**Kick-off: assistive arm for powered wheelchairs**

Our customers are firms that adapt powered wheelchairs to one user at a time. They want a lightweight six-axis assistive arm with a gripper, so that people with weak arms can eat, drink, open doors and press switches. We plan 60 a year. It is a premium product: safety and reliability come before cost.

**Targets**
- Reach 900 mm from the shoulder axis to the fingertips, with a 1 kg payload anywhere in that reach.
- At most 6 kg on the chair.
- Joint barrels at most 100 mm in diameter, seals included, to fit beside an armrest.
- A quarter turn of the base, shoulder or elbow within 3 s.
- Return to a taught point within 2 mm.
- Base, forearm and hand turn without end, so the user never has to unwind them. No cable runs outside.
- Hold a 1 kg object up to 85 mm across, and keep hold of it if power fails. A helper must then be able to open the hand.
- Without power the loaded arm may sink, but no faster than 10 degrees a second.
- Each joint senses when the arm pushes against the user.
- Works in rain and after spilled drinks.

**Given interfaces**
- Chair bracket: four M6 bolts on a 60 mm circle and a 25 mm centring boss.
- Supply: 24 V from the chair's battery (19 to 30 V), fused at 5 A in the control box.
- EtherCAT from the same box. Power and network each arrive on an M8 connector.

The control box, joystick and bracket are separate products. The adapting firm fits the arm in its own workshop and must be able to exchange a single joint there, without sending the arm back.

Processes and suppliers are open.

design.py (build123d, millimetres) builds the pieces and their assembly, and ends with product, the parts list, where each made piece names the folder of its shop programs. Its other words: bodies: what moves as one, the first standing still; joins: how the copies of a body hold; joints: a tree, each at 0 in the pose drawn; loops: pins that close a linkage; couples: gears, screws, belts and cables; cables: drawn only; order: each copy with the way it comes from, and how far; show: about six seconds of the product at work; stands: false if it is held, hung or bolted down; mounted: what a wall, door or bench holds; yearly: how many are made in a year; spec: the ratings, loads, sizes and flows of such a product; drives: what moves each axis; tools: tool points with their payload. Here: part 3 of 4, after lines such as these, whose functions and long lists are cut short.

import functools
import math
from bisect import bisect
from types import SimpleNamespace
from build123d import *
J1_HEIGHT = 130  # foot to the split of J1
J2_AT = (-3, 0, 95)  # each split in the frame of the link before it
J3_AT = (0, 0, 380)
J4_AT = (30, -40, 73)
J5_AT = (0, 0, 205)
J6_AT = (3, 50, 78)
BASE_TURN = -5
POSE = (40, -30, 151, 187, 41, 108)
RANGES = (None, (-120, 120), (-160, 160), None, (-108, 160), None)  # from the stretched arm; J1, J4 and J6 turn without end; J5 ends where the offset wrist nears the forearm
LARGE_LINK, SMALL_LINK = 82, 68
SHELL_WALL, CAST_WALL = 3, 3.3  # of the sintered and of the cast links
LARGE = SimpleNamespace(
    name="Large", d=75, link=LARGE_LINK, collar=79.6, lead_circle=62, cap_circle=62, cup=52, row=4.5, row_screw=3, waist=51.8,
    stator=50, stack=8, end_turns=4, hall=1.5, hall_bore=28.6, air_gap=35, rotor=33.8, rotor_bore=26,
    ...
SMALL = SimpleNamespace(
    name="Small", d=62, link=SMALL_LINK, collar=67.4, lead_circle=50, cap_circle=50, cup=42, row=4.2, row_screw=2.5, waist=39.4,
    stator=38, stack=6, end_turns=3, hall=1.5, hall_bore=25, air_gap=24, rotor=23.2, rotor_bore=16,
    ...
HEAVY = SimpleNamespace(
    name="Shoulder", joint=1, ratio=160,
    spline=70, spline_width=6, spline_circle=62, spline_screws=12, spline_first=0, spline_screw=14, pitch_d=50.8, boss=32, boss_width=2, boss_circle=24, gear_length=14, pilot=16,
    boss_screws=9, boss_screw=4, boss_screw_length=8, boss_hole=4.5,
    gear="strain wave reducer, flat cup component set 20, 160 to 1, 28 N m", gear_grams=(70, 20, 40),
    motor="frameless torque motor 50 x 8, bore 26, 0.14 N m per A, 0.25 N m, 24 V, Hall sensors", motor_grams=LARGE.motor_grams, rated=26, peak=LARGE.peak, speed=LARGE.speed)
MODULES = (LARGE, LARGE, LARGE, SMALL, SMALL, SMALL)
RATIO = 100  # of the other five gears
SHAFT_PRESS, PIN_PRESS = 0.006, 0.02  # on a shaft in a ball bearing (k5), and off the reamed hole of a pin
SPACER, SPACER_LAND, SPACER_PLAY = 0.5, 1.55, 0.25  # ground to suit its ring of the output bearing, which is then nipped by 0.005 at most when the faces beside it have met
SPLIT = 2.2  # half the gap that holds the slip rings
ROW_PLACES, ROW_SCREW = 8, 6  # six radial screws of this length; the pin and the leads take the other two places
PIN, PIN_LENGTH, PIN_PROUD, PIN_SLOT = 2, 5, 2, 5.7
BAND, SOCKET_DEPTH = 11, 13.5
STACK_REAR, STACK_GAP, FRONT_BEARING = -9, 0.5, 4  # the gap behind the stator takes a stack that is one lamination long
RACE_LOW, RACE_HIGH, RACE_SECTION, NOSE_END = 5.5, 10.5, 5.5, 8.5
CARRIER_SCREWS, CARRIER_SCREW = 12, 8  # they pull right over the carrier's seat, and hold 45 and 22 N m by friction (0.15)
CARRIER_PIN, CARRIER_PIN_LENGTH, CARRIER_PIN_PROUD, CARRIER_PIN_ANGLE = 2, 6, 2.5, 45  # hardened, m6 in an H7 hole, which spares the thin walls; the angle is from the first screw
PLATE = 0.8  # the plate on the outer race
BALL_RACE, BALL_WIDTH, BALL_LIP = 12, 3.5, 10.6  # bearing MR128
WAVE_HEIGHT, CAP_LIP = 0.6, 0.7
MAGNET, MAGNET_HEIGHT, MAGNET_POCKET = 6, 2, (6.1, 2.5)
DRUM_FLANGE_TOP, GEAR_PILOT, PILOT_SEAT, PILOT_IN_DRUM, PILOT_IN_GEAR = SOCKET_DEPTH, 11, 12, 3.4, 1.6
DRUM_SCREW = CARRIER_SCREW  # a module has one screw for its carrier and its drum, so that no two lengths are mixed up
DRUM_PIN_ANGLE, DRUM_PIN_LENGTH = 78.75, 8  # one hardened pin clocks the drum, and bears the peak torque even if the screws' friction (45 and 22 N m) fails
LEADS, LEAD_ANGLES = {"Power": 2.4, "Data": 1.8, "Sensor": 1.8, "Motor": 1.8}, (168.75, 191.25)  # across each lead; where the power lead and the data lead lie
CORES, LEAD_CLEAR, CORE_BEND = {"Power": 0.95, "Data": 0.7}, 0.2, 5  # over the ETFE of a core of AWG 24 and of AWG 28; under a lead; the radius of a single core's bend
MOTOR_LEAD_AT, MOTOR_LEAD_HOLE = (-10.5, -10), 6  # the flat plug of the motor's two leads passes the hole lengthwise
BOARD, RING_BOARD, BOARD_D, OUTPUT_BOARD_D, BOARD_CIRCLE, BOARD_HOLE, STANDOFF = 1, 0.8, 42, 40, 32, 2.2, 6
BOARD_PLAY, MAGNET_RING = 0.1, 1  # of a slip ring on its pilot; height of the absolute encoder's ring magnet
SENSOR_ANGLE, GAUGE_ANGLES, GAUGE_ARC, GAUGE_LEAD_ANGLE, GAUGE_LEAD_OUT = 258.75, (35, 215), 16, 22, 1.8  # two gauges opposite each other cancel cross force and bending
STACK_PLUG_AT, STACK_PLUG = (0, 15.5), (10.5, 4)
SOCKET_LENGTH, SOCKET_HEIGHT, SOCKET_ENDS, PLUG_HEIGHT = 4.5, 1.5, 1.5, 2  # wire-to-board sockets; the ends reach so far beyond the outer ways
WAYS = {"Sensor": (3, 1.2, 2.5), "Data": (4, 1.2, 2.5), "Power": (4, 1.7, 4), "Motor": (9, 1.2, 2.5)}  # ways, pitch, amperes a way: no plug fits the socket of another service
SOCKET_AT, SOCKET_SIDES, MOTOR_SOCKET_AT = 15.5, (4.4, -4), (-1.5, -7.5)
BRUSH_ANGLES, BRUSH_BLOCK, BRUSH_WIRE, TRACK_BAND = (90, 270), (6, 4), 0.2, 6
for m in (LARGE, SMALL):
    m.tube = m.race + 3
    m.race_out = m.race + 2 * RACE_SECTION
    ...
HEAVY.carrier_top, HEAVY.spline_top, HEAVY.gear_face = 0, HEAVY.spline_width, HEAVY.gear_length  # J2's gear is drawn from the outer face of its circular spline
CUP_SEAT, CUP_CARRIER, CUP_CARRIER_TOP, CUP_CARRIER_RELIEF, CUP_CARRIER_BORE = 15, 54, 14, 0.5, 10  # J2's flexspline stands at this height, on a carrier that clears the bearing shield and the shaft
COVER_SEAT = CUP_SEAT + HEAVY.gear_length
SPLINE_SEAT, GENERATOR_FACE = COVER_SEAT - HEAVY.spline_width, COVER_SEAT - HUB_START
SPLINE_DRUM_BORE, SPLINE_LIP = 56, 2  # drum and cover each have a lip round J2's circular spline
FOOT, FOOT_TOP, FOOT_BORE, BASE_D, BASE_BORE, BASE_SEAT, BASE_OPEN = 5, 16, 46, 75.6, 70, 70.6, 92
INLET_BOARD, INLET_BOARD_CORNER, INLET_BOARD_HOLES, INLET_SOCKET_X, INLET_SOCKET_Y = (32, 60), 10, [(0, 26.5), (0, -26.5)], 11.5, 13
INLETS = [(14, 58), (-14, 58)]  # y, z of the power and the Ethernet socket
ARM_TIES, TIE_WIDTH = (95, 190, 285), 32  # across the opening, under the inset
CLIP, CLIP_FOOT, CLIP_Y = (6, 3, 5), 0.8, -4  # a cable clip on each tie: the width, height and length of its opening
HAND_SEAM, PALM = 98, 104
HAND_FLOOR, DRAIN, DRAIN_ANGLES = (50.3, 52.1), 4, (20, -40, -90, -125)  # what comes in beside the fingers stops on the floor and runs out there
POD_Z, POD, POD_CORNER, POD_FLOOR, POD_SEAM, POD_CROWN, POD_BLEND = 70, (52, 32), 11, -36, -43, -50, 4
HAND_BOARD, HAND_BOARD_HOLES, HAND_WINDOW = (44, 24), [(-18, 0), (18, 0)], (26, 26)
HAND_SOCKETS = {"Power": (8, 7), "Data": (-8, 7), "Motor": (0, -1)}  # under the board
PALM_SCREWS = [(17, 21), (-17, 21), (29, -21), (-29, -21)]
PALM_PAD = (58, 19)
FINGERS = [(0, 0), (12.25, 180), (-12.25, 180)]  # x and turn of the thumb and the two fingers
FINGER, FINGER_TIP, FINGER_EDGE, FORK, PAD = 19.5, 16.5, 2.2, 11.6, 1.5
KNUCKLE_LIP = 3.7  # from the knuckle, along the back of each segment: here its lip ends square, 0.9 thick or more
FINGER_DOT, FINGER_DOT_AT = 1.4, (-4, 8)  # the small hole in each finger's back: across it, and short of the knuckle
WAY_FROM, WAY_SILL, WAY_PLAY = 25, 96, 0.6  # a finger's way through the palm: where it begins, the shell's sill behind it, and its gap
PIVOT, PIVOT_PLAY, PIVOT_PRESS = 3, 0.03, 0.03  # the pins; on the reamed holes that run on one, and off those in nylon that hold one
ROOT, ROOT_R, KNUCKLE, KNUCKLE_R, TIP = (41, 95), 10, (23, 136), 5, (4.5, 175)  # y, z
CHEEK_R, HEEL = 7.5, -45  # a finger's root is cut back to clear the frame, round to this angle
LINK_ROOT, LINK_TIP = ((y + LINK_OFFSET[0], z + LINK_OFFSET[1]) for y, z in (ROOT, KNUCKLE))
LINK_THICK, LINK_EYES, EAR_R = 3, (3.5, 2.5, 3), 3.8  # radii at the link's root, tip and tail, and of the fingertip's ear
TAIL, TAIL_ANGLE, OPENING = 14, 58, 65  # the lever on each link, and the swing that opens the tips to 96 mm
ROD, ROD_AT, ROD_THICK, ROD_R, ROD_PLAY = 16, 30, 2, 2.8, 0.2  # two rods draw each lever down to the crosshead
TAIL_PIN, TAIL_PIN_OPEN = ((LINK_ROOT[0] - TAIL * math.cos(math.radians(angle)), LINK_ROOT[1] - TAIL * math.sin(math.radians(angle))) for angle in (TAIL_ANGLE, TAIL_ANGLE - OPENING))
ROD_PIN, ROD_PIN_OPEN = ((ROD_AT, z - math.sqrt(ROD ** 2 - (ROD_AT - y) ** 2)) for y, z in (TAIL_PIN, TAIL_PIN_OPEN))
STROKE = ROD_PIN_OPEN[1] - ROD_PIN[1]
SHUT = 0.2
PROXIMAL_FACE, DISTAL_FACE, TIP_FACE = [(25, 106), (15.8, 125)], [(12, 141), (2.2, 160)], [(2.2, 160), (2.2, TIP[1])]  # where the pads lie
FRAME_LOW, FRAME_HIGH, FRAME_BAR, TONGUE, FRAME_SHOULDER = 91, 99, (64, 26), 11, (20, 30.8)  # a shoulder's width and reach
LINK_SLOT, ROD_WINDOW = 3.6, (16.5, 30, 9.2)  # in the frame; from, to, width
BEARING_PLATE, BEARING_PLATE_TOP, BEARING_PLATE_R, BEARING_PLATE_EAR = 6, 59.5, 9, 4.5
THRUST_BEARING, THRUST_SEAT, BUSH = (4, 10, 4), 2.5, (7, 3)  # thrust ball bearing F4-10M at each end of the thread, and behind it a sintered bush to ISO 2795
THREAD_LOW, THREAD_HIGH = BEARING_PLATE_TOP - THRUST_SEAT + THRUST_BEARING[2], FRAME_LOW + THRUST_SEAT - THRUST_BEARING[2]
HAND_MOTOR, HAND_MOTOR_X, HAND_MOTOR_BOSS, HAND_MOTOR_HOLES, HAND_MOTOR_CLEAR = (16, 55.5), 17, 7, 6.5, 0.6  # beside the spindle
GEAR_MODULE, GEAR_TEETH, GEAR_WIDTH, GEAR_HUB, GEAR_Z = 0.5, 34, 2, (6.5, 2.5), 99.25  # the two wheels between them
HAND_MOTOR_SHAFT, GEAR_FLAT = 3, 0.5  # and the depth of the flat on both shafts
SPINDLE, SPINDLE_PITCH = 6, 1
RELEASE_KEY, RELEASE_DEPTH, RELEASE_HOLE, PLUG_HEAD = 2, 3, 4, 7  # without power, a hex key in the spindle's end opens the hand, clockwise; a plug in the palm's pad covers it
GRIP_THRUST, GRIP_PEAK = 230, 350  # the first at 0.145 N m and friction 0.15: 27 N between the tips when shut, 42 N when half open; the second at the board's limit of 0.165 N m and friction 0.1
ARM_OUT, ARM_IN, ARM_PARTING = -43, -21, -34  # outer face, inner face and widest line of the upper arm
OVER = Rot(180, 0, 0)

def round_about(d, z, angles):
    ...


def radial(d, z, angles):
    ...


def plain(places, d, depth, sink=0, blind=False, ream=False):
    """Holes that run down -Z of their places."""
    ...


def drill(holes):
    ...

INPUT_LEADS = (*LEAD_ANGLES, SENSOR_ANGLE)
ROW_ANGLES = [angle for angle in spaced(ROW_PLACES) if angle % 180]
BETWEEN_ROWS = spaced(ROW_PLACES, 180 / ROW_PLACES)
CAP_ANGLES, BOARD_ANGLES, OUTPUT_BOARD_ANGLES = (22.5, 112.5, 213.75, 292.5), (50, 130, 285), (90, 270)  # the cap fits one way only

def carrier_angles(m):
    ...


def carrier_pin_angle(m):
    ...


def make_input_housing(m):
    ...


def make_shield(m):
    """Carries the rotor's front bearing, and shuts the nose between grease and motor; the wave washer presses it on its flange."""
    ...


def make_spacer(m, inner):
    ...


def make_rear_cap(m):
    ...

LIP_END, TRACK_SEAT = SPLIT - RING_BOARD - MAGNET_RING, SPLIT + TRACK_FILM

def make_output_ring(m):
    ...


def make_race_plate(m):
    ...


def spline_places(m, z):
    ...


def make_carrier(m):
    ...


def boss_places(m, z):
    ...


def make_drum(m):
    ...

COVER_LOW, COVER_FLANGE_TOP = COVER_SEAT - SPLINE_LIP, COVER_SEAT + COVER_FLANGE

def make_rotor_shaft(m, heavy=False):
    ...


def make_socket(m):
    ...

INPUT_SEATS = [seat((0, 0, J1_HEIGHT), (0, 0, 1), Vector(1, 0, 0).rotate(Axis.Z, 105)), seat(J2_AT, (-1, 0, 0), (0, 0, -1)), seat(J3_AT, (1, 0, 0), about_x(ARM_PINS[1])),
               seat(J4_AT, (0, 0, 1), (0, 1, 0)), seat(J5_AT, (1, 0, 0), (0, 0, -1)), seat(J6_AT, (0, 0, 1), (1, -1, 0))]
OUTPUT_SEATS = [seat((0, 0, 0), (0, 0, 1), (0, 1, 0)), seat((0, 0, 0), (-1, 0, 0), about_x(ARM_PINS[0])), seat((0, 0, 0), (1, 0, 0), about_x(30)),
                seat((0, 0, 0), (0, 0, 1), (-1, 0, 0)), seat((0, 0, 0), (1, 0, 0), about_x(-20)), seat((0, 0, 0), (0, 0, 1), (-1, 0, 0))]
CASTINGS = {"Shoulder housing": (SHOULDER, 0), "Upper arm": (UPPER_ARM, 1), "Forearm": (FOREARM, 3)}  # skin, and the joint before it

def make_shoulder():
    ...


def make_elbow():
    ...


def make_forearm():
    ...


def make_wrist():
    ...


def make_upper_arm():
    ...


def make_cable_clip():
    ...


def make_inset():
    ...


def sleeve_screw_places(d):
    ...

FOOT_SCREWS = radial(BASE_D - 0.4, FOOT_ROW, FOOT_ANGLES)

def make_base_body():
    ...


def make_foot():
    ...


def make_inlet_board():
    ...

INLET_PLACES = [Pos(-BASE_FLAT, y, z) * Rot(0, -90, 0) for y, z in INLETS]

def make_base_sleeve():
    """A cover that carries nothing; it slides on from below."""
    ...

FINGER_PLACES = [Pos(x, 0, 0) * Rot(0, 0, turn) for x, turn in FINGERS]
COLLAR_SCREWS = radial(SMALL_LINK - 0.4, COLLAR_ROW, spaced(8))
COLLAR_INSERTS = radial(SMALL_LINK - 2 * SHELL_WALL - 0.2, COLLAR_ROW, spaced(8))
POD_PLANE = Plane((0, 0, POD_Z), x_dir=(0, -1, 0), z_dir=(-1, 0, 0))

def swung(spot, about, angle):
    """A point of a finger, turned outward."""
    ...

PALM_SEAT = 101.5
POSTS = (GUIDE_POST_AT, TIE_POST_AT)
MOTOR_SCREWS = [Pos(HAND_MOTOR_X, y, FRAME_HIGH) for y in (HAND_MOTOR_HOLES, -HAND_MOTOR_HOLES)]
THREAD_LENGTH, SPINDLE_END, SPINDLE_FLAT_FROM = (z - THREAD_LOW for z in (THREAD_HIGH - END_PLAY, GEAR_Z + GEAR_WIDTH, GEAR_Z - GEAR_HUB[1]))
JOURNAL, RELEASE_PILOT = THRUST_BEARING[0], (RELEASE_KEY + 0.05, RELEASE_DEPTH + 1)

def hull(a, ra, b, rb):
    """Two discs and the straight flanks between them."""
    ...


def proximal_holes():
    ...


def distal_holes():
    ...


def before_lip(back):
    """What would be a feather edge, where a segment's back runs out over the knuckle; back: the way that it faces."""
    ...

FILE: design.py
def make_proximal():
    along = Vector(0, KNUCKLE[0] - ROOT[0], KNUCKLE[1] - ROOT[1]).normalized()
    back = along.rotate(Axis.X, -math.degrees(math.acos((ROOT_R - KNUCKLE_R) / math.dist(ROOT, KNUCKLE))))
    over_frame, heel = FRAME_HIGH + WAY_PLAY, swung((ROOT[0] + 2 * ROOT_R, ROOT[1]), ROOT, -HEEL)
    with BuildSketch(Plane.YZ) as round_frame:
        Polygon((0, heel[1]), heel, ROOT, (ROOT[0], over_frame), (0, over_frame), align=None)
    with BuildPart() as finger:
        extrude(Plane.YZ * hull(ROOT, ROOT_R, KNUCKLE, KNUCKLE_R), amount=FINGER / 2, both=True)
        fillet(finger.edges().filter_by(Axis.X, reverse=True), FINGER_EDGE)
        with BuildSketch(Plane.YZ):
            Polygon(ROOT, KNUCKLE, (KNUCKLE[0] - 2, KNUCKLE[1] - 2), *PROXIMAL_FACE[::-1], (ROOT[0] - CHEEK_R, ROOT[1]), align=None)
        extrude(amount=FINGER / 2, both=True)
        with BuildSketch(Plane.YZ):  # the cheeks clear the frame's shoulders
            add(round_frame.sketch_local)
            with Locations(ROOT):
                Circle(CHEEK_R, mode=Mode.SUBTRACT)
        extrude(amount=FINGER, both=True, mode=Mode.SUBTRACT)
        with BuildSketch(Plane.YZ):  # forks for the frame's tongue and for the fingertip's ear
            add(round_frame.sketch_local)
            with Locations(ROOT):
                Circle(6.5)
            add(hull(KNUCKLE, KNUCKLE_R + 0.5, swung(LINK_TIP, KNUCKLE, -OPENING), EAR_R + WAY_PLAY))
            add(before_lip(back))
        extrude(amount=FORK / 2, both=True, mode=Mode.SUBTRACT)
        with BuildSketch(Plane.YZ):  # channel for the link
            Polygon((ROOT[0] - 1.5, ROOT[1]), (KNUCKLE[0] - 2.5, KNUCKLE[1]), (0, KNUCKLE[1]), (0, ROOT[1]), align=None)
        extrude(amount=LINK_SLOT / 2 + 0.1, both=True, mode=Mode.SUBTRACT)
        dot = Vector(FINGER_DOT_AT[0], *KNUCKLE) + back * KNUCKLE_R + back.rotate(Axis.X, -90) * FINGER_DOT_AT[1]
        drill(proximal_holes() + plain([Plane(dot, z_dir=back).location], FINGER_DOT, 0.8))
    return finger.part


def make_distal():
    back = (KNUCKLE[0] + 4.5, KNUCKLE[1] + 2.4)
    slope = Vector(0, TIP[1] - back[1], back[0] - TIP[0]).normalized()
    ear, lip = KNUCKLE_R - 0.2, slope.dot(Vector(0, *back) - Vector(0, *KNUCKLE))
    on_back = lambda out, along: (KNUCKLE[0] + out * slope.Y - along * slope.Z, KNUCKLE[1] + out * slope.Z + along * slope.Y)
    with BuildPart() as finger:
        with BuildSketch(Plane.YZ) as side:
            Polygon((DISTAL_FACE[0][0] + 1.5, KNUCKLE[1] + 3), (KNUCKLE[0] - 4, KNUCKLE[1] + 3), back, TIP, TIP_FACE[1], *DISTAL_FACE[::-1], align=None)
            with Locations(KNUCKLE):
                Circle(KNUCKLE_R + 0.4, mode=Mode.SUBTRACT)
            with Locations(LINK_TIP):  # room for the reamer and the press
                Circle(PIVOT + 0.2, mode=Mode.SUBTRACT)
        extrude(amount=FINGER / 2, both=True)
        with BuildSketch(Plane.XZ):  # the tip narrows
            Polygon((FINGER / 2, TIP_FACE[0][1]), (FINGER / 2 + 1, TIP_FACE[0][1]), (FINGER / 2 + 1, TIP[1] + 1), (FINGER_TIP / 2, TIP[1] + 1), align=None)
            mirror(about=Plane.YZ)
        extrude(amount=40, both=True, mode=Mode.SUBTRACT)
        fillet([edge for edge in finger.faces().filter_by(lambda face: face.normal_at().dot(slope) > 0.999)[0].edges() if abs(edge.center().X) > 5], 1.8)
        extrude(Plane.YZ * before_lip(slope), amount=FINGER, both=True, mode=Mode.SUBTRACT)
        with BuildSketch(Plane.YZ):  # the ear; the back runs on to it without a step
            add(hull(KNUCKLE, ear, LINK_TIP, EAR_R))
            Polygon(KNUCKLE, on_back(ear, 0), on_back(lip, KNUCKLE_LIP), on_back(0, 2 * KNUCKLE_LIP), align=None)
            Polygon(LINK_TIP, (KNUCKLE[0] + 2, KNUCKLE[1]), (KNUCKLE[0] + 2, KNUCKLE[1] + 6), (DISTAL_FACE[0][0] + 2, KNUCKLE[1] + 8), align=None)
        extrude(amount=TONGUE / 2, both=True)
        with BuildSketch(Plane.YZ):  # the fan that the link sweeps
            for angle in (0, OPENING, 120):
                add(hull(LINK_TIP, LINK_EYES[1] + 0.5, swung(LINK_ROOT, LINK_TIP, angle), LINK_EYES[0] + 0.5))
        extrude(amount=LINK_SLOT / 2, both=True, mode=Mode.SUBTRACT)
        drill(distal_holes())
    return finger.part


LINK_PINS = [(y - LINK_ROOT[0], z - LINK_ROOT[1]) for y, z in (LINK_ROOT, LINK_TIP, TAIL_PIN)]


def link_holes():
    return plain([Pos(*spot, LINK_THICK) for spot in LINK_PINS], PIVOT + PIVOT_PLAY, LINK_THICK, ream=True)


def link_outline():
    """A bell crank: its tail takes the drive, so that no nylon is bent by it."""
    with BuildSketch() as plan:
        for spot, r in zip(LINK_PINS[1:], LINK_EYES[1:]):
            add(hull(LINK_PINS[0], LINK_EYES[0], spot, r))
        fillet(plan.vertices().sort_by_distance((-LINK_EYES[0], 0, 0))[0], 4)
    return plan.sketch


def make_finger_link():
    with BuildPart() as link:
        extrude(link_outline(), amount=LINK_THICK)
        drill(link_holes())
    return link.part


def rod_holes():
    return plain([Pos(x, 0, ROD_THICK) for x in (0, ROD)], PIVOT - PIN_PRESS, ROD_THICK, ream=True)


def rod_outline():
    with BuildSketch() as plan:
        with Locations((ROD / 2, 0)):
            SlotCenterToCenter(ROD, 2 * ROD_R)
    return plan.sketch


def make_rod():
    with BuildPart() as rod:
        extrude(rod_outline(), amount=ROD_THICK)
        drill(rod_holes())
    return rod.part


def pad_corners(face, root, tip):
    """A pad's outline and corner radius; it runs along X."""
    length = math.dist(*face) - 1
    return [(0, -root / 2), (length, -tip / 2), (length, tip / 2), (0, root / 2)], 1.5


PADS = {"proximal": pad_corners(PROXIMAL_FACE, FINGER - 2, FINGER - 2), "distal": pad_corners(DISTAL_FACE, FINGER - 2, FINGER - 2),
        "tip": pad_corners(TIP_FACE, FINGER - 1, FINGER_TIP - 0.6),
        "palm": ([(x * PALM_PAD[0] / 2, y * PALM_PAD[1] / 2) for x, y in ((-1, -1), (1, -1), (1, 1), (-1, 1))], 7)}


def pad_outline(which):
    corners, radius = PADS[which]
    with BuildSketch() as pad:
        Polygon(*corners, align=None)
        fillet(pad.vertices(), radius)
        if which == "palm":
            Circle(PLUG_HEAD / 2 + 0.5, mode=Mode.SUBTRACT)
    return pad.sketch


def make_pad(which):
    with BuildPart() as pad:
        extrude(pad_outline(which), amount=PAD)
    return pad.part


# ---------------------------------------------------------------- where every copy sits, what holds it, and the order of assembly
LINKS = ["base", "shoulder", "upper arm", "elbow", "forearm", "wrist", "hand"]
FRAMES = [Rot(0, 0, BASE_TURN), Pos(0, 0, J1_HEIGHT) * Rot(0, 0, POSE[0])]
for origin, angle, axis in zip((J2_AT, J3_AT, J4_AT, J5_AT, J6_AT), POSE[1:], "xxzxz"):
    FRAMES.append(FRAMES[-1] * Pos(origin) * (Rot(angle, 0, 0) if axis == "x" else Rot(0, 0, angle)))
INPUTS = [frame * at for frame, at in zip(FRAMES, INPUT_SEATS)]
OUTPUTS = [frame * at for frame, at in zip(FRAMES[1:], OUTPUT_SEATS)]
HAND_FRAME = FRAMES[6]
LEAD_COLOURS = ("red plastic", "green plastic", "black rubber")
SERVICES = ("Power", "Data", "Sensor")
HAND_MOTOR_WAY = [((HAND_MOTOR_X - HAND_MOTOR[0] / 2 + 1, 0, 40), (-1, 0, 0)), ((-14, 0, 41), (-1, 0, 0.2)), ((-23, 0, 51), (-0.2, 0, 1)), ((-27, 0, 60), (-1, 0, 0.8))]  # point and heading
INLET_WAYS = [[(8, y, 52), (23, y, 30)] for y, _ in INLETS]  # from the inlets down to their board
CLIP_X = ARM_OUT + CAST_WALL + 0.35  # on the inside of the ties
THROUGH_CLIPS = [[(CLIP_X + CLIP_FOOT + CLIP[1] / 2, CLIP_Y + side, z + end) for z in ARM_TIES for end in (-8, 0, 8)] for side in (1.2, -1.2)]
HARNESS_WAYS = [  # in each link's frame: power and data
    [[(-21, 10, 28), (-5, 4, 46), (-2, 16, 72), (-8, 30, 90)], [(-21, -10, 28), (-5, -4, 46), (3, 8, 66), (-1, 31, 84)]],
    [[(7, 30, 39), (26, 8, 55)], [(12, 29, 38), (28, 18, 55)]],
    [[(-32, -7, 60), *THROUGH_CLIPS[0], (-28, 3, 330)], [(-36, -19, 32), (-32, -15, 60), *THROUGH_CLIPS[1], (-28, -5, 330)]],
    [[(34.5, -15, 22), (28, -12, 40)], [(33, -8, 23), (34, -13, 41)]],
    [[(-24.5, -4, 35), (-21, -4, 51), (-11, 3, 101), (-22, 4, 154)], [(-25, 3, 35), (-22, 0, 49), (-15, -2, 100), (-20, -5, 155)]],
    [[(30.5, 7, 23), (24, 20, 27), (24, 26, 32)], [(22, 25, 28), (19, 29, 47)]],
    [[(-24.5, -4, 35), (-23.5, -6, 48), (-25, -7, 60)], [(-25, 4, 35), (-23.5, 6, 48), (-25, 7, 60)]]]
PLACES, BODIES, JOINS, ORDER, JOINTS, COUPLES, LOOPS, DRIVES, CABLES = {}, {"base": []}, [], [], [], [], [], [], []


def point(frame, *spot):
    return [round(v, 3) for v in (frame * Pos(*spot)).position]


def way(frame, *heading):
    return [round(v, 6) for v in ((frame * Pos(*heading)).position - frame.position).normalized()]


def put(name, body, place):
    PLACES.setdefault(name, []).append(place)
    copy = f"{name}-{len(PLACES[name])}"
    BODIES.setdefault(body, []).append(copy)
    return copy


def step(copies, frame, travel, heading=(0, 0, 1)):
    return {"put": [copies] if isinstance(copies, str) else copies, "from": way(frame, *heading), "travel": travel}


def screws(name, body, places, travel=14):
    """Screws that go in along their own axes: in one step if these are parallel."""
    copies = [put(name, body, place) for place in places]
    if all(math.dist(way(place, 0, 0, 1), way(places[0], 0, 0, 1)) < 0.001 for place in places):
        return [step(copies, places[0], travel)]
    return [step(copy, place, travel) for copy, place in zip(copies, places)]


def group(name, first, steps, frame, travel, heading=(0, 0, 1)):
    return [{"group": name, "steps": [{"put": [first]}, *steps]}, step("@" + name, frame, travel, heading)]


def join(a, b, how):
    JOINS.append([a, b, how])
    return a


def cable(d, finish, body, *spots):
    """spots: frame, point, and the heading there."""
    CABLES.append({"d": d, "finish": finish, "through": [[body, point(frame, *at), way(frame, *heading)] for frame, at, heading in spots]})


def fit_sockets(board, body, kinds, places):
    """Sockets soldered to a board, each with the plug of its lead."""
    sockets = [join(put(f"{kind} socket", body, place), board, "solder") for kind, place in zip(kinds, places)]
    plugs = [join(put(f"{kind} plug", body, place), socket, "press") for kind, place, socket in zip(kinds, places, sockets)]  # held by its friction lock, and pulled by hand
    return [step(sockets, places[0], 6), step(plugs, places[0], 6)]


def lead_height(kind):
    return LEADS[kind] / 2 + LEAD_CLEAR


def at_plug(kind, place, heading, ways=0):
    """Where a lead leaves its plug, so many ways off its middle."""
    return place, (SOCKET_LENGTH / 2, ways * WAYS[kind][1], lead_height(kind)), (heading, 0, 0)


def at_plugs(places, heading):
    """The power and the data lead."""
    return [at_plug(kind, place, heading) for kind, place in zip(SERVICES[:2], places)]


def main_sockets(k, turn):
    """The power and the data socket on a main board: for the harness at 0, for the slip rings at 180."""
    return [INPUTS[k] * Pos(0, side, MODULES[k].main_board - BOARD) * Rot(0, 0, turn) * Pos(SOCKET_AT, 0, 0) * OVER for side in SOCKET_SIDES]


def sensor_socket(k):
    return INPUTS[k] * Rot(0, 0, SENSOR_ANGLE) * Pos(SOCKET_AT, 0, MODULES[k].main_board - BOARD) * OVER


def motor_socket(k):
    return INPUTS[k] * Pos(*MOTOR_SOCKET_AT, MODULES[k].driver_board - BOARD) * Rot(0, 0, 180) * OVER


def inlet_sockets(turn):
    """The power and the data socket on the inlet board: for the inlets at 0, for the harness at 180."""
    return [FRAMES[0] * Pos(0, side * INLET_SOCKET_Y, FOOT_TOP + BOARD) * Rot(0, 0, turn) * Pos(INLET_SOCKET_X, 0, 0) for side in (1, -1)]


def output_sockets(k, turn):
    return [OUTPUTS[k] * Pos(0, side, MODULES[k].output_board + BOARD) * Rot(0, 0, turn) * Pos(SOCKET_AT, 0, 0) for side in SOCKET_SIDES]


def lay_cores(kind, finish, at, end):
    """Along J2's wide circular spline a lead's four cores lie side by side, taped to the rim, so that the upper arm slides on over them."""
    d, r, up, body = CORES[kind], LARGE.output_lead_circle / 2, (0, 0, 1), LINKS[HEAVY.joint + 1]
    rim, high = (HEAVY.spline + d) / 2 + LEAD_CLEAR, LARGE.output_board + BOARD + lead_height(kind)
    for n in (-1.5, -0.5, 0.5, 1.5):
        bundled = (r + (abs(n) - 1) * d, math.copysign(d / 2, n), RACE_HIGH + PLATE / 2)
        cable(d, finish, body, (at, (r, n * d, SPLIT), up), (at, bundled, up), (at, (rim, n * d, SPLINE_SEAT - SPLINE_LIP), up), (at, (rim, n * d, high - CORE_BEND), up),
              (at, (rim - CORE_BEND, n * d, high), (-1, 0, 0)), at_plug(kind, end, -1, n))


def lay_module_leads(k):
    """From the main board to the brush ring, from the tracks to the output board, from the motor to its driver, and the sensors' wires. Each is made up before it is laid in its slots."""
    m, a, b, up = MODULES[k], INPUTS[k], OUTPUTS[k], (0, 0, 1)
    for kind, finish, hole, start in zip(SERVICES, LEAD_COLOURS, round_about(m.lead_circle, 0, INPUT_LEADS), [*main_sockets(k, 180), sensor_socket(k)]):
        low = m.main_board - BOARD - lead_height(kind) + m.lead_circle / 2 - SOCKET_AT - SOCKET_LENGTH / 2
        cable(LEADS[kind], finish, LINKS[k], at_plug(kind, start, 1), (a * hole, (0, 0, low), up), (a * hole, (0, 0, -SPLIT), up))
    for kind, finish, angle, end in zip(SERVICES, LEAD_COLOURS, LEAD_ANGLES, output_sockets(k, 180)):
        at, r, high = b * Rot(0, 0, angle), m.output_lead_circle / 2, m.output_board + BOARD + lead_height(kind)
        if k == HEAVY.joint:
            lay_cores(kind, finish, at, end)
        else:
            cable(LEADS[kind], finish, LINKS[k + 1], (at, (r, 0, SPLIT), up), (at, (r, 0, m.drum_step), up), (at, (r + m.drum_step - high, 0, high), (-1, 0, 0)), at_plug(kind, end, -1))
    for finish, side, ways in (("red plastic", 1, 3), ("black rubber", -1, -1.5)):  # the three phases, and the six cores of the sensors
        spots = [(a * Pos(0, side, 0), (*MOTOR_LEAD_AT, z), (0, 0, -1)) for z in (m.cap_inside + 0.5, m.driver_board - BOARD)]
        cable(LEADS["Motor"], finish, LINKS[k], *spots, at_plug("Motor", motor_socket(k), -1, ways))
    cable(0.4, "copper", LINKS[k], *[(a, ((m.winding + m.air_gap) / 4, y, STACK_REAR - m.end_turns - 0.5), (0, -1, 0)) for y in (0.7, 0)])
    for angle in GAUGE_ANGLES:
        cable(0.4, "copper", LINKS[k], (a * Rot(0, 0, angle + GAUGE_ARC - 2), (m.waist / 2 + 0.3, 0, -0.3), (1, 1, 0)),
              (a * Rot(0, 0, angle + GAUGE_LEAD_ANGLE), (m.tube / 2 + GAUGE_LEAD_OUT, 0, RING_BOARD - SPLIT), (0.3, 0, -1)))


def lay_leads(k, starts, ways, ends):
    """The power and the data lead from their starts to their ends, by way of points in a link's frame."""
    for kind, finish, start, spots, end in zip(SERVICES, LEAD_COLOURS, starts, ways, ends):
        line = [Vector(point(start[0], *start[1])), *[Vector(point(FRAMES[k], *spot)) for spot in spots], Vector(point(end[0], *end[1]))]
        between = [(Pos(b), (0, 0, 0), (b - a).normalized() + (c - b).normalized()) for a, b, c in zip(line, line[1:], line[2:])]
        cable(LEADS[kind], finish, LINKS[k], start, *between, end)


def lay_harness(k):
    """The leads inside one link. Both ends turn with it, so none is twisted. Each has 60 mm to spare, to be unplugged with the joint open; that loop isn't drawn"""
    starts, ends = output_sockets(k - 1, 0) if k else inlet_sockets(180), main_sockets(k, 0) if k < len(MODULES) else HAND_SOCKET_PLACES
    lay_leads(k, at_plugs(starts, 1), HARNESS_WAYS[k], at_plugs(ends, -1))


def cap_screw(d, length):
    return f"Cap screw M{d}x{length}"


def flat_screw(d, length):
    return f"Countersunk screw M{d}x{length}"


def hard_pin(d, length):
    return f"Hardened pin {d}x{length}"


def drum_screws(k):
    m = MODULES[k]
    return screws(cap_screw(m.drum_screw, DRUM_SCREW), LINKS[k + 1], [OUTPUTS[k] * place for place in round_about(m.drum_circle, DRUM_FLANGE_TOP, BETWEEN_ROWS)], 28)


def lay_gear(k):
    """The circular spline on the carrier, and the flexspline in the drum. Gives the spline that turns with the output, the wave generator, and the steps before the rotor, on its shaft and after the rear cap."""
    m, fixed, moving, rotor, a, b, below = MODULES[k], LINKS[k], LINKS[k + 1], f"J{k + 1} rotor", INPUTS[k], OUTPUTS[k], (0, 0, -1)
    flexspline, drum, generator = put(f"{m.name} flexspline", moving, b), put(f"{m.name} output drum", moving, b), put(f"{m.name} wave generator", rotor, a)
    splines = [step(put(f"{m.name} circular spline", fixed, a), a, 12), *screws(cap_screw(3, m.spline_screw), fixed, [a * place for place in spline_places(m, m.spline_top)]),
               *group(f"J{k + 1} drum", drum, [step(join(put("Gear pilot", moving, b * Pos(0, 0, m.gear_face)), drum, "press"), b, 25, below), step(flexspline, b, 25, below),
                                               *screws(cap_screw(m.boss_screw, m.boss_screw_length), moving, [b * place * OVER for place in boss_places(m, m.gear_face - m.boss_width)], 25)], b, 25),
               *drum_screws(k)]
    return flexspline, generator, splines, [step(generator, a, 12), *screws("Flange screw M3x6", rotor, [a * Pos(0, 0, m.spline_top)])], []


def lay_heavy_gear(k):
    """The same for J2: the flexspline on the carrier, and the circular spline on the drum; the wave generator goes in from the front, and the cover over it."""
    g, fixed, moving, rotor, a, b, turned_over = HEAVY, LINKS[k], LINKS[k + 1], f"J{k + 1} rotor", INPUTS[k], OUTPUTS[k], Pos(0, 0, COVER_SEAT) * OVER
    spline, generator = put(f"{g.name} circular spline", moving, b * turned_over), put(f"{g.name} wave generator", rotor, a * turned_over)
    splines = [step(put(f"{g.name} output drum", moving, b), b, 20), *drum_screws(k), step(put(f"{g.name} flexspline", fixed, a * turned_over), a, 20),
               *screws(cap_screw(g.boss_screw, g.boss_screw_length), fixed, [a * place for place in boss_places(g, CUP_SEAT + g.boss_width)], 25), step(spline, b, 12)]
    closing = [step(generator, a, 12), *screws("Flange screw M3x6", rotor, [a * Pos(0, 0, GENERATOR_FACE)]), step(put(f"{g.name} gear cover", moving, b), b, 12),
               *screws(cap_screw(3, g.spline_screw), moving, [b * place for place in spline_places(g, COVER_FLANGE_TOP)], 20)]
    return spline, generator, splines, [], closing

def lay_module(k):
    """One drive module, built on the bench: first both splines, then the rotor and the wave generator, which is turned slowly as it goes in. Gives the steps that put it into the link before it."""
    m, name, fixed, moving, rotor, a, b = MODULES[k], f"J{k + 1}", LINKS[k], LINKS[k + 1], f"J{k + 1} rotor", INPUTS[k], OUTPUTS[k]
    size, rear, below, heavy = m.name, a * OVER, (0, 0, -1), k == HEAVY.joint
    drive = HEAVY if heavy else m
    housing, output_ring = put(f"{size} input housing", fixed, a), put(f"{size} output ring", moving, b)
    brush_ring = join(put(f"{size} brush ring", fixed, a * Pos(0, 0, -SPLIT)), housing, "glue")
    brushes = [join(put("Brush block", fixed, a * place), brush_ring, "solder") for place in round_about(2 * m.tracks + TRACK_BAND, RING_BOARD - SPLIT, BRUSH_ANGLES)]
    gauges = [step(join(put(f"{size} strain gauge", fixed, a * Rot(0, 0, angle)), housing, "glue"), a * Rot(0, 0, angle + GAUGE_ARC / 2), 15, (1, 0, 0)) for angle in GAUGE_ANGLES]
    races = [put(f"{size} output bearing inner ring", fixed, a * Pos(0, 0, RACE_LOW)), put(f"{size} output bearing outer ring", moving, b * Pos(0, 0, RACE_LOW))]
    seal = join(put(f"{size} seal", moving, b), output_ring, "press")
    film = join(put(f"{size} track film", moving, b * Pos(0, 0, TRACK_SEAT) * OVER), output_ring, "glue")
    track_ring = join(put(f"{size} track ring", moving, b * Pos(0, 0, SPLIT) * OVER), film, "glue")
    encoder_ring = join(put(f"{size} encoder ring", moving, b), output_ring, "glue")
    pins = [frame * radial(m.d - 2 * (PIN_LENGTH - PIN_PROUD), z, [0])[0] for frame, z in ((a, -m.row), (b, m.row))]
    drum_pin = put(hard_pin(m.drum_pin, DRUM_PIN_LENGTH), moving, b * round_about(m.drum_circle, DRUM_FLANGE_TOP - DRUM_PIN_LENGTH, [DRUM_PIN_ANGLE])[0])
    in_ring = [step(join(put("Dowel 2x5", moving, pins[1]), output_ring, "press"), pins[1], 8), step(join(drum_pin, output_ring, "press"), b, 12), step(seal, b, 15),
               step(put(f"{size} outer spacer", moving, b * Pos(0, 0, RACE_LOW - SPACER)), b, 15), step(races, b, 15),
               step(film, b, 8, below), step(track_ring, b, 8, below), step(encoder_ring, b, 8, below)]
    carrier = put(f"{drive.name} spline carrier", fixed, a)
    carrier_pin = put(hard_pin(CARRIER_PIN, CARRIER_PIN_LENGTH), fixed, a * round_about(m.carrier_circle, NOSE_END - CARRIER_PIN_PROUD, [carrier_pin_angle(m)])[0])
    steps = [*gauges, *group(f"{name} brush ring", brush_ring, [step(brushes, a, 6)], a, 20), step(join(put("Dowel 2x5", fixed, pins[0]), housing, "press"), pins[0], 8),
             *group(f"{name} output ring", output_ring, in_ring, b, 20),
             step(put(f"{size} race plate", moving, b * Pos(0, 0, RACE_HIGH)), b, 15), step(put(f"{size} inner spacer", fixed, a * Pos(0, 0, RACE_HIGH)), a, 15),
             *group(f"{name} carrier", carrier, [step(join(carrier_pin, carrier, "press"), a, 8, below)], a, 20),
             *screws(cap_screw(m.carrier_screw, CARRIER_SCREW), fixed, [a * place for place in round_about(m.carrier_circle, m.carrier_seat, carrier_angles(m))], 20)]

    output_spline, generator, splines, on_hub, closing = (lay_heavy_gear if heavy else lay_gear)(k)
    shaft, cap = put(f"{drive.name} rotor shaft", rotor, a), put(f"{size} rear cap", fixed, a)
    shield, stator = (join(put(piece, fixed, a), housing, "glue") for piece in (f"{size} bearing shield", f"{drive.name} stator"))
    windings = [put(f"{drive.name} windings", fixed, a * place) for place in (Pos(0, 0, STACK_REAR) * OVER, Pos(0, 0, STACK_REAR + m.stack))]
    thermistor = join(put("Thermistor", fixed, a * Pos((m.winding + m.air_gap) / 4, 1.4, STACK_REAR - m.end_turns) * OVER), windings[0], "glue")
    magnets = join(put(f"{drive.name} rotor", rotor, a), shaft, "glue")
    target = join(put("Encoder magnet", rotor, a * Pos(0, 0, m.cap_inside - BALL_WIDTH + 0.5)), shaft, "glue")
    front, back = ([put("Rotor bearing inner ring", rotor, a * Pos(0, 0, z)), put("Rotor bearing outer ring", fixed, a * Pos(0, 0, z))] for z in (FRONT_BEARING, m.cap_inside - BALL_WIDTH))
    join(front[0], shaft, "press"), join(back[0], shaft, "press")
    join(front[1], shield, "glue"), join(back[1], cap, "glue")  # the outer rings slide in, and their bond sets while the wave washer preloads them
    on_shaft = [step(magnets, a, 25, below), step(back, a, 10, below), step(target, a, 8, below), step(front, a, 30), step(shield, a, 30), *on_hub]
    output_board = put("Output board", moving, b * Pos(0, 0, m.output_board))
    steps += [*splines, *group(f"{name} rotor", shaft, on_shaft, a, 45, below), step([stator, *windings, put(f"{drive.name} Hall board", fixed, a)], a, 25, below), step(thermistor, a, 10, below),
              step(put("Wave washer", fixed, a * Pos(0, 0, m.cap_end + CAP_LIP)), a, 8, below), step(cap, a, 20, below),
              *screws(cap_screw(2, 6), fixed, [a * place * OVER for place in round_about(m.cap_circle, -SOCKET_DEPTH, CAP_ANGLES)]),
              *closing, step(put("Output film", moving, b * Pos(0, 0, m.drum_top)), b, 8),
              *group(f"{name} output board", output_board, fit_sockets(output_board, moving, 2 * SERVICES[:2], output_sockets(k, 0) + output_sockets(k, 180)), b, 8),
              *screws(cap_screw(2, 4), moving, [b * place for place in round_about(BOARD_CIRCLE, m.output_board + BOARD, OUTPUT_BOARD_ANGLES)])]

    driver, main_board = put("Driver board", fixed, a * Pos(0, 0, m.driver_board) * OVER), put("Main board", fixed, a * Pos(0, 0, m.main_board) * OVER)
    plug = join(put("Stacking connector", fixed, a * Pos(*STACK_PLUG_AT, m.driver_board - BOARD) * OVER), driver, "solder")
    on_board = lambda z: [a * place * OVER for place in round_about(BOARD_CIRCLE, z, BOARD_ANGLES)]
    steps += [step(put("Driver film", fixed, a * Pos(0, 0, m.cap_end) * OVER), rear, 8),
              *group(f"{name} driver", driver, [step(plug, rear, 8), *fit_sockets(driver, fixed, ["Motor"], [motor_socket(k)])], rear, 10), *screws("Standoff", fixed, on_board(m.driver_board - BOARD)),
              *group(f"{name} main board", main_board, fit_sockets(main_board, fixed, SERVICES[:2] + SERVICES, [*main_sockets(k, 0), *main_sockets(k, 180), sensor_socket(k)]), rear, 10),
              *screws(cap_screw(2, 4), fixed, on_board(m.main_board - BOARD))]
    lay_module_leads(k)

    axis, centre = way(FRAMES[k + 1], *((1, 0, 0) if k in (1, 2, 4) else (0, 0, 1))), point(a, 0, 0, 0)
    low, high = RANGES[k] or (0, 0)
    JOINTS.append({"name": name, "type": "hinge", "on": fixed, "moves": moving, "at": centre, "axis": axis, **({"range": [low - POSE[k], high - POSE[k]]} if RANGES[k] else {})})
    JOINTS.append({"name": rotor, "type": "hinge", "on": fixed, "moves": rotor, "at": centre, "axis": axis})
    COUPLES.append({"follows": rotor, "drive": name, "ratio": HEAVY.ratio + 1 if heavy else -RATIO, "between": [generator, output_spline], "unit": True})
    DRIVES.append({"joint": name, "by": [stator, magnets], "rated": drive.rated, "peak": drive.peak, "speed": drive.speed, "brake": False})
    return group(f"{name} module", housing, steps, a, 60) + screws(flat_screw(m.row_screw, ROW_SCREW), fixed, [a * place for place in radial(m.collar, -m.row, ROW_ANGLES)])


def lay_socket(k, output, shell):
    at = OUTPUTS[k] if output else INPUTS[k] * OVER
    socket = join(put(f"{MODULES[k].name} socket", LINKS[k + output], at), shell, "glue")
    join(socket, shell, "snap")
    return socket, step(socket, at, 20, (0, 0, -1))


def close_joint(k, socket):
    """The screws of the output row, and the ring over both rows."""
    m = MODULES[k]
    band = join(put(f"{m.name} joint ring", LINKS[k], INPUTS[k]), socket, "press")
    return screws(flat_screw(m.row_screw, ROW_SCREW), LINKS[k + 1], [OUTPUTS[k] * place for place in radial(m.collar, m.row, ROW_ANGLES)]) + [{"put": [band], "in_place": "opened"}]


def lay_base():
    frame, below = FRAMES[0], (0, 0, -1)
    body, sleeve, foot = put("Base body", "base", frame), put("Base sleeve", "base", frame), put("Base foot", "base", frame)
    inlets = []
    for name, place in zip(("Power", "Ethernet"), INLET_PLACES):
        inlets += [step(put(f"{name} inlet", "base", frame * place), frame * place, 20),
                   step(put(f"{name} inlet nut", "base", frame * place * Pos(0, 0, -SHELL_WALL - 2.5)), frame * place, 14, below)]
    board = put("Inlet board", "base", frame * Pos(0, 0, FOOT_TOP))
    on_foot = [*group("inlet board", board, fit_sockets(board, "base", 2 * SERVICES[:2], inlet_sockets(0) + inlet_sockets(180)), frame, 10),
               *screws(cap_screw(2, 6), "base", [frame * Pos(x, y, FOOT_TOP + BOARD) for x, y in INLET_BOARD_HOLES])]
    ORDER.extend([{"put": [body]}, *group("base sleeve", sleeve, inlets, frame, J1_HEIGHT, below),
                  *screws(flat_screw(3, 6), "base", [frame * place for place in sleeve_screw_places(LARGE_LINK - 0.4)]),
                  *group("base foot", foot, on_foot, frame, 40, below), *screws(flat_screw(3, 8), "base", [frame * place for place in FOOT_SCREWS], 16)])
    lay_leads(0, [(frame * place, (0, 0, -15), below) for place in INLET_PLACES], INLET_WAYS, at_plugs(inlet_sockets(0), -1))
    return body


def lay_finger(number, place, frame_copy):
    """One finger, slid into its way from outside; its pins go in from the side, under the palm's rim."""
    at, side, outside_way = HAND_FRAME * place, 1 if FINGERS[number][0] * math.cos(math.radians(FINGERS[number][1])) >= 0 else -1, (0, 1, 0)
    root, tip, link, pull = (f"{('thumb', 'finger 1', 'finger 2')[number]} {part}" for part in ("root", "tip", "link", "rods"))
    proximal, distal = put("Proximal finger", root, at), put("Distal finger", tip, at)
    bar = put("Finger link", link, at * Plane.YZ.location * Pos(*LINK_ROOT, -LINK_THICK / 2))
    heading, inner_face = (0, ROD_PIN[0] - TAIL_PIN[0], ROD_PIN[1] - TAIL_PIN[1]), LINK_THICK / 2 + ROD_PLAY
    rods = [put("Finger rod", pull, at * Plane((x, *TAIL_PIN), x_dir=heading, z_dir=(1, 0, 0)).location) for x in (inner_face, -inner_face - ROD_THICK)]

    def pin(name, length, body, spot, *holders):
        copy = put(name, body, at * Pos(-length / 2, *spot) * Rot(0, 90, 0))
        for holder in holders:
            join(copy, holder, "press")
        return step(copy, at, 24, (side, 0, 0))

    def pad(name, body, face, holder):
        along = Vector(0, face[1][0] - face[0][0], face[1][1] - face[0][1]).normalized()
        where = at * Plane(Vector(0, *face[0]) + along * 0.5, x_dir=along, z_dir=(0, -along.Z, along.Y)).location
        return step(join(put(name, body, where), holder, "glue"), where, 5)

    axis = way(at, -1, 0, 0)
    JOINTS.extend([{"name": root, "type": "hinge", "on": "hand", "moves": root, "at": point(at, 0, *ROOT), "axis": axis},
                   {"name": tip, "type": "hinge", "on": root, "moves": tip, "at": point(at, 0, *KNUCKLE), "axis": axis},
                   {"name": link, "type": "hinge", "on": "hand", "moves": link, "at": point(at, 0, *LINK_ROOT), "axis": axis},
                   {"name": pull, "type": "hinge", "on": "crosshead", "moves": pull, "at": point(at, 0, *ROD_PIN), "axis": axis}])
    LOOPS.extend([{"between": [pull, link], "at": point(at, 0, *TAIL_PIN), "axis": axis}, {"between": [link, tip], "at": point(at, 0, *LINK_TIP), "axis": axis}])
    return [step(bar, at, 40, outside_way), pin(hard_pin(PIVOT, 10), 10, "hand", LINK_ROOT, frame_copy), step(rods, at, 25, outside_way),
            *[pin(hard_pin(PIVOT, 8), 8, pull, spot, *rods) for spot in (TAIL_PIN, ROD_PIN)],
            step(proximal, at, 40, outside_way), pin("Dowel 3x18", 18, "hand", ROOT, frame_copy), pad("Proximal pad", root, PROXIMAL_FACE, proximal),
            *group(tip, distal, [pad("Distal pad", tip, DISTAL_FACE, distal), pad("Tip pad", tip, TIP_FACE, distal)], at, 20),
            pin(hard_pin(PIVOT, 10), 10, tip, LINK_TIP, distal), pin("Dowel 3x18", 18, tip, KNUCKLE, distal)]


HAND_SOCKET_PLACES = [HAND_FRAME * POD_PLANE.location * Pos(x, y, -POD_FLOOR) * Rot(0, 0, -90) * OVER for x, y in HAND_SOCKETS.values()]


def lay_hand():
    at, below = HAND_FRAME, (0, 0, -1)
    collar, shell, frame = put("Gripper collar", "hand", at), put("Gripper shell", "hand", at), put("Gripper frame", "hand", at)
    _, bond = lay_socket(5, True, collar)
    inserts = [step(join(put("Insert M2.5x4", "hand", at * place), collar, "press"), at * place, 8) for place in COLLAR_INSERTS]  # all inserts are knurled, and set with heat
    upper, lower = ([put("Thrust bearing shaft washer", "spindle", at * place), put("Thrust bearing housing washer", "hand", at * place)]
                    for place in (Pos(0, 0, THREAD_HIGH), Pos(0, 0, THREAD_LOW) * OVER))
    plate, spindle = put("Bearing plate", "hand", at * Pos(0, 0, BEARING_PLATE_TOP)), put("Gripper spindle", "spindle", at * Pos(0, 0, THREAD_LOW))
    bushes = [join(put("Spindle bush", "hand", at * place), holder, "press")
              for place, holder in ((Pos(0, 0, FRAME_LOW + THRUST_SEAT), frame), (Pos(0, 0, BEARING_PLATE_TOP - THRUST_SEAT) * OVER, plate))]
    crosshead, posts = put("Crosshead", "crosshead", at * Pos(0, 0, ROD_PIN[1])), [put("Guide post", "hand", at * Pos(*spot, BEARING_PLATE_TOP)) for spot in POSTS]
    beside, in_mesh = at * Pos(HAND_MOTOR_X, 0, 0), Rot(0, 0, 180 / GEAR_TEETH)
    motor, shaft = put("Gripper motor", "hand", beside * Pos(0, 0, FRAME_LOW)), put("Gripper motor shaft", "gripper motor", beside * Pos(0, 0, FRAME_LOW) * in_mesh)
    driving = join(put("Spur gear", "gripper motor", beside * Pos(0, 0, GEAR_Z) * in_mesh), shaft, "glue")
    driven = join(put("Spindle gear", "spindle", at * Pos(0, 0, GEAR_Z)), spindle, "glue")
    pod, palm = at * POD_PLANE.location, put("Palm cover", "hand", at)
    on_palm = [step(join(put(name, "hand", at * Pos(0, 0, PALM)), palm, how), at, 6) for name, how in (("Palm pad", "glue"), ("Release plug", "press"))]
    works = [step(bushes[0], at, 10, below), *group("gripper screw", spindle, [step(crosshead, at, 25, below), step(upper, at, 18), step(lower, at, 10, below)], at, 20, below),
             step(posts, at, 40, below), *screws(flat_screw(3, 12), "hand", [at * Pos(*spot, FRAME_HIGH) for spot in POSTS], 16),
             *group("bearing plate", plate, [step(bushes[1], at, 10)], at, 12, below),
             *screws(flat_screw(3, 10), "hand", [at * Pos(*spot, BEARING_PLATE_TOP - BEARING_PLATE) * OVER for spot in POSTS]),
             step([motor, shaft], at, 50, below), *screws(flat_screw(2, 10), "hand", [at * place for place in MOTOR_SCREWS]), step(driven, at, 10), step(driving, at, 10),
             *group("palm", palm, on_palm, at, 15), *[one for number, place in enumerate(FINGER_PLACES) for one in lay_finger(number, place, frame)]]
    board = put("Gripper board", "hand", pod * Pos(0, 0, -POD_FLOOR))
    steps = [step([join(put("Insert M3x6", "hand", at * Pos(x, y, FRAME_LOW)), shell, "press") for x, y in PALM_SCREWS], at, 15),
             step(join(put("Motor seal", "hand", beside * Pos(0, 0, HAND_FLOOR[1])), shell, "glue"), at, 50),
             *group("gripper works", frame, works, at, 70), *screws("Button screw M3x16", "hand", [at * Pos(x, y, PALM_SEAT) for x, y in PALM_SCREWS], 20),
             *group("gripper board", board, fit_sockets(board, "hand", HAND_SOCKETS, HAND_SOCKET_PLACES), pod, 12),
             *screws("Tapping screw", "hand", [pod * Pos(x, y, BOARD - POD_FLOOR) for x, y in HAND_BOARD_HOLES]),
             step(join(put("Hatch", "hand", pod * Pos(0, 0, -POD_SEAM)), shell, "snap"), pod, 10)]
    axis = way(at, 0, 0, 1)
    JOINTS.extend([{"name": "spindle", "type": "hinge", "on": "hand", "moves": "spindle", "at": point(at, 0, 0, FRAME_LOW), "axis": axis},
                   {"name": "gripper motor", "type": "hinge", "on": "hand", "moves": "gripper motor", "at": point(beside, 0, 0, FRAME_LOW), "axis": axis},
                   {"name": "grip", "type": "slide", "on": "hand", "moves": "crosshead", "at": point(at, 0, 0, ROD_PIN[1]), "axis": axis, "range": [-SHUT, STROKE]}])
    COUPLES.extend([{"follows": "spindle", "drive": "grip", "ratio": -360 / SPINDLE_PITCH, "between": [spindle, crosshead]},
                    {"follows": "gripper motor", "drive": "spindle", "ratio": -1, "between": [driving, driven]}])
    DRIVES.append({"joint": "grip", "by": [motor, shaft], "rated": GRIP_THRUST, "peak": GRIP_PEAK, "speed": 4.5})
    for finish, side, ways in (("red plastic", -1, -3.5), ("black rubber", 1, 1.5)):  # the motor's two cores, and the six of its sensors
        cable(LEADS["Motor"], finish, "hand", *[(at * Pos(0, side, 0), *spot) for spot in HAND_MOTOR_WAY], at_plug("Motor", HAND_SOCKET_PLACES[2], -1, ways))
    return (group("gripper collar", collar, [bond, *inserts], at, 50),
            group("gripper", shell, steps, at, 30) + screws(flat_screw(2.5, 6), "hand", [at * place for place in COLLAR_SCREWS]))


def lay_arm():
    socket = lay_base()
    for k, name in enumerate(("Shoulder housing", "Upper arm", "Elbow housing", "Forearm", "Wrist housing")):
        ORDER.extend(lay_module(k))
        shell = put(name, LINKS[k + 1], FRAMES[k + 1])
        if name in CASTINGS:
            onward, steps = shell, [step(shell, OUTPUTS[k], 50)]
        else:
            (_, first), (onward, second) = lay_socket(k, True, shell), lay_socket(k + 1, False, shell)
            steps = group(name.lower(), shell, [first, second], OUTPUTS[k], 50)
        ORDER.extend(steps + close_joint(k, socket))
        socket = onward
    ORDER.extend(lay_module(5))
    collar, hand = lay_hand()
    ORDER.extend(collar + close_joint(5, socket) + hand)
    for z in ARM_TIES:
        clip = join(put("Cable clip", "upper arm", FRAMES[2] * Pos(CLIP_X, CLIP_Y, z) * Rot(0, 90, 0)), "Upper arm-1", "glue")
        ORDER.append({"put": [clip], "path": [[round(size * v, 3) for v in way(FRAMES[2], *heading)] for heading, size in (((1, 0, 0), 3), ((0, 0, -1), TIE_WIDTH), ((-1, 0, 0), 20))]})
    # the cover lies on adhesive tape, and peels off to reach the harness
    ORDER.append(step(join(put("Inset cover", "upper arm", FRAMES[2] * Plane.YZ.offset(ARM_OUT).location), "Upper arm-1", "glue"), FRAMES[2], 10, (-1, 0, 0)))
    for k in range(len(LINKS)):
        lay_harness(k)


lay_arm()


# ---------------------------------------------------------------- materials and bought parts
WHITE, BLACK, GREY, ANODISED = "#f2f2f0 paint", "#141416 plastic", "#8fa0ab paint", "anodised aluminium"
ALLOY, TOUGH_ALLOY = "aluminium 6061-T6", "aluminium 7075-T6"
PIECES = {}


def made(name, material, finish, **more):
    PIECES[name] = {"folder": name.lower().replace(" ", "_"), "material": material, "finish": finish, **more}


def bought(name, sold_as, material, finish, grams, **more):
    PIECES[name] = {"bought": sold_as, "material": material, "finish": finish, "grams": grams, **more}


def thread(male, d, pitch, start, end):
    return {"male": male, "d": d, "pitch": pitch, "from": start, "to": end}


for name in ("Base sleeve", "Elbow housing", "Wrist housing", "Gripper collar", "Gripper shell", "Palm cover", "Hatch"):
    made(name, "PA12", WHITE)
for name in ("Proximal finger", "Distal finger"):
    made(name, "PA12", GREY)
for name in ("Proximal pad", "Distal pad", "Tip pad", "Palm pad", "Motor seal"):
    made(name, "rubber NBR", "black rubber")
for name in ("Driver board", "Main board", "Output board", "Gripper board", "Inlet board"):
    made(name, "FR4", "green")
for name in ("Driver film", "Output film"):
    made(name, "PET", "white plastic")
for name in ("Base body", "Base foot", "Gear pilot", "Bearing plate"):
    made(name, ALLOY, ANODISED)
made("Gripper frame", ALLOY, "black anodised aluminium")
for name in CASTINGS:
    made(name, "aluminium A356", WHITE)  # the foundry delivers it in temper T6
made("Inset cover", "acrylic", BLACK)
for name in ("Crosshead", "Finger link"):
    made(name, "phosphor bronze", "bronze")
made("Finger rod", "stainless steel 304", "stainless steel")
made("Guide post", "stainless steel 303", "stainless steel")
made("Gripper spindle", "alloy steel 42CrMo4", "blackened steel", threads=[thread(True, SPINDLE, SPINDLE_PITCH, [0, 0, 0], [0, 0, THREAD_LENGTH])])
for m in (LARGE, SMALL):
    for name in ("input housing", "bearing shield", "rear cap", "output ring", "spline carrier", "output drum", "rotor shaft", "socket"):
        made(f"{m.name} {name}", TOUGH_ALLOY, ANODISED)
    for name in ("race plate", "inner spacer", "outer spacer"):
        made(f"{m.name} {name}", "stainless spring steel 301", "stainless steel")
    made(f"{m.name} track film", "PET", "white plastic")
    made(f"{m.name} joint ring", "rubber EPDM", "black rubber")
    made(f"{m.name} brush ring", "FR4", "green")
    made(f"{m.name} track ring", "FR4", "green")
    for name in ("inner", "outer"):
        bought(f"{m.name} output bearing {name} ring", m.bearing, "bearing steel", "bright steel", m.bearing_grams)
    bought(f"{m.name} seal", f"rotary shaft seal {m.tube} x {m.tube + 4} x 2.5, NBR", "rubber NBR", "black rubber", 1)
    bought(f"{m.name} strain gauge", f"foil strain gauge, shear half bridge, 1000 ohm, for a {m.waist} mm tube", "polyimide", "#c8862a plastic", 0.01)
    bought(f"{m.name} encoder ring", f"ring magnet {m.drum_flange} x {m.magnet_bore:.1f} x {MAGNET_RING}, magnetised across its diameter, plastic-bonded and insulating, without a steel back",
           "ferrite in nylon", "dark grey plastic", 1.5)
for name in ("spline carrier", "output drum", "gear cover", "rotor shaft"):
    made(f"{HEAVY.name} {name}", TOUGH_ALLOY, ANODISED)
for m in (LARGE, HEAVY, SMALL):
    for name, material, grams in zip(("circular spline", "flexspline", "wave generator"), ("cast iron", "alloy steel", "bearing steel"), m.gear_grams):
        bought(f"{m.name} {name}", m.gear, material, "bright steel", grams)
    for name, material, finish, grams in zip(("stator", "windings", "rotor", "Hall board"), ("laminated silicon steel", "copper, potted", "steel ring with neodymium magnets", "glass-epoxy board"),
                                             ("steel", "copper", "nickel", "green"), m.motor_grams):
        bought(f"{m.name} {name}", m.motor, material, finish, grams)
for name, grams in (("inner", 0.4), ("outer", 0.6)):
    bought(f"Rotor bearing {name} ring", "ball bearing MR128-2RS, 8 x 12 x 3.5", "bearing steel", "bright steel", grams)
for name in ("shaft", "housing"):
    bought(f"Thrust bearing {name} washer", "thrust ball bearing F4-10M, 4 x 10 x 4, grooved, stainless, static 0.8 kN", "stainless bearing steel", "bright steel", 0.7)
bought("Spindle bush", "sintered bronze bush 4 x 7 x 3", "sintered bronze", "bronze", 0.5)
bought("Release plug", f"blanking plug for a {RELEASE_HOLE} mm hole, head {PLUG_HEAD} x {PAD}, silicone", "silicone", "black rubber", 0.1)
bought("Wave washer", "wave spring washer 11.7 x 10.5 x 0.15, 12 N", "spring steel", "blackened steel", 0.05, flexible=True)
bought("Thermistor", "NTC thermistor 10 k with leads", "epoxy", "black plastic", 0.01)
bought("Cable clip", "self-adhesive cable clip 10 x 10 for two leads", "nylon", "white plastic", 0.15)
bought("Brush block", "slip ring brush block, 6 ways, three gold wires and 6 A on each power way, one wire on each data way", "gold alloy wire in PPS", "gold", 0.2)
bought("Stacking connector", "board-to-board spring connector, 22 ways, 6 mm high", "LCP", "black plastic", 0.3)
for kind, (ways, pitch, amperes) in WAYS.items():
    rating = f"{ways} ways, {pitch} pitch, {amperes} A a way" + ", for AWG 24" * (kind == "Power")
    bought(f"{kind} socket", f"keyed wire-to-board socket with friction lock, {rating}", "LCP", "black plastic", 0.05)
    bought(f"{kind} plug", f"keyed crimp plug with friction lock, {rating}", "nylon", "white plastic", 0.05)
bought("Standoff", "male-female hexagon standoff M2 x 6 + 4, 4 across flats, brass", "brass", "brass", 0.7,
       threads=[thread(True, 2, 0.4, [0, 0, -0.6], [0, 0, -4]), thread(False, 2, 0.4, [0, 0, STANDOFF], [0, 0, STANDOFF - 3.5])])
bought("Flange screw M3x6", "slotted pan head screw with large head DIN 921 M3 x 6", "steel", "blackened steel", 0.9, threads=[thread(True, 3, 0.5, [0, 0, 0], [0, 0, -6])])
for name, sold_as in (("Power", "M8 panel plug for power, 4 pins of 3 A, 30 V"), ("Ethernet", "M8 panel receptacle for Ethernet, 4 contacts, shielded")):
    bought(f"{name} inlet", sold_as, "brass, nickel plated, and nylon", "nickel", 6, threads=[thread(True, 10, 0.75, [0, 0, -12], [0, 0, 0])])
    bought(f"{name} inlet nut", "panel nut M10 x 0.75, 12 across flats", "brass, nickel plated", "nickel", 1, threads=[thread(False, 10, 0.75, [0, 0, 0], [0, 0, 2.5])])
HAND_DRIVE = "planetary gear motor 16 mm, 44 to 1, 24 V, 295 rpm, 0.19 N m, peak 0.32 N m, 3 mm shaft with flat, absolute encoder and thermistor"
bought("Gripper motor", HAND_DRIVE, "steel", "steel", 55, threads=[thread(False, 2, 0.4, [0, y, 0], [0, y, -4]) for y in (HAND_MOTOR_HOLES, -HAND_MOTOR_HOLES)])
bought("Gripper motor shaft", HAND_DRIVE, "stainless steel", "stainless steel", 0.8)
for name, bore in (("Spur gear", HAND_MOTOR_SHAFT), ("Spindle gear", JOURNAL)):
    bought(name, f"stock spur gear, module {GEAR_MODULE}, {GEAR_TEETH} teeth, {GEAR_WIDTH} wide, D-bore {bore}, steel C45", "steel", "blackened steel", 4)
for d, length, grams in ((2, 6, 0.15), (2.5, 8, 0.3), (3, 8, 0.45), (3, 10, 0.55)):
    bought(hard_pin(d, length), f"hardened dowel pin {d} m6 x {length}, steel, ISO 8734", "steel", "bright steel", grams)
PIECES["Encoder magnet"] = {"bought": f"MAGNET {MAGNET}x{MAGNET_HEIGHT}"}  # magnetised across its diameter
PIECES["Tapping screw"] = {"bought": "TAPPING 2.2x6.5"}

for name in PLACES:
    for kind, standard in (("Cap screw", "ISO4762"), ("Countersunk screw", "ISO10642"), ("Button screw", "ISO7380"), ("Dowel", "ISO2338"), ("Insert", "INSERT")):
        if name.startswith(kind):
            PIECES[name] = {"bought": name.replace(kind, standard), **({"finish": "stainless steel"} if kind == "Button screw" else {})}


def copies(name, piece):
    return [place * piece for place in PLACES[name]]


if __name__ == "__main__":
    assembly = Compound(children=[
        *copies("Base body", make_base_body()),  # Base body
        *copies("Base foot", make_foot()),  # Base foot
        *copies("Inlet board", make_inlet_board()),  # Inlet board
        *copies("Base sleeve", make_base_sleeve()),  # Base sleeve
        *copies("Shoulder housing", make_shoulder()),  # Shoulder housing
        *copies("Upper arm", make_upper_arm()),  # Upper arm
        *copies("Inset cover", make_inset()),  # Inset cover
        *copies("Cable clip", make_cable_clip()),  # Cable clip
        *copies("Elbow housing", make_elbow()),  # Elbow housing
        *copies("Forearm", make_forearm()),  # Forearm
        *copies("Wrist housing", make_wrist()),  # Wrist housing
        *copies("Large input housing", make_input_housing(LARGE)),  # Large input housing
        *copies("Large bearing shield", make_shield(LARGE)),  # Large bearing shield
        *copies("Large rear cap", make_rear_cap(LARGE)),  # Large rear cap
        *copies("Large output ring", make_output_ring(LARGE)),  # Large output ring
        *copies("Large race plate", make_race_plate(LARGE)),  # Large race plate
        *copies("Large inner spacer", make_spacer(LARGE, inner=True)),  # Large inner spacer
        *copies("Large outer spacer", make_spacer(LARGE, inner=False)),  # Large outer spacer
        *copies("Large spline carrier", make_carrier(LARGE)),  # Large spline carrier
        *copies("Large output drum", make_drum(LARGE)),  # Large output drum
        *copies("Large rotor shaft", make_rotor_shaft(LARGE)),  # Large rotor shaft
        *copies("Large socket", make_socket(LARGE)),  # Large socket
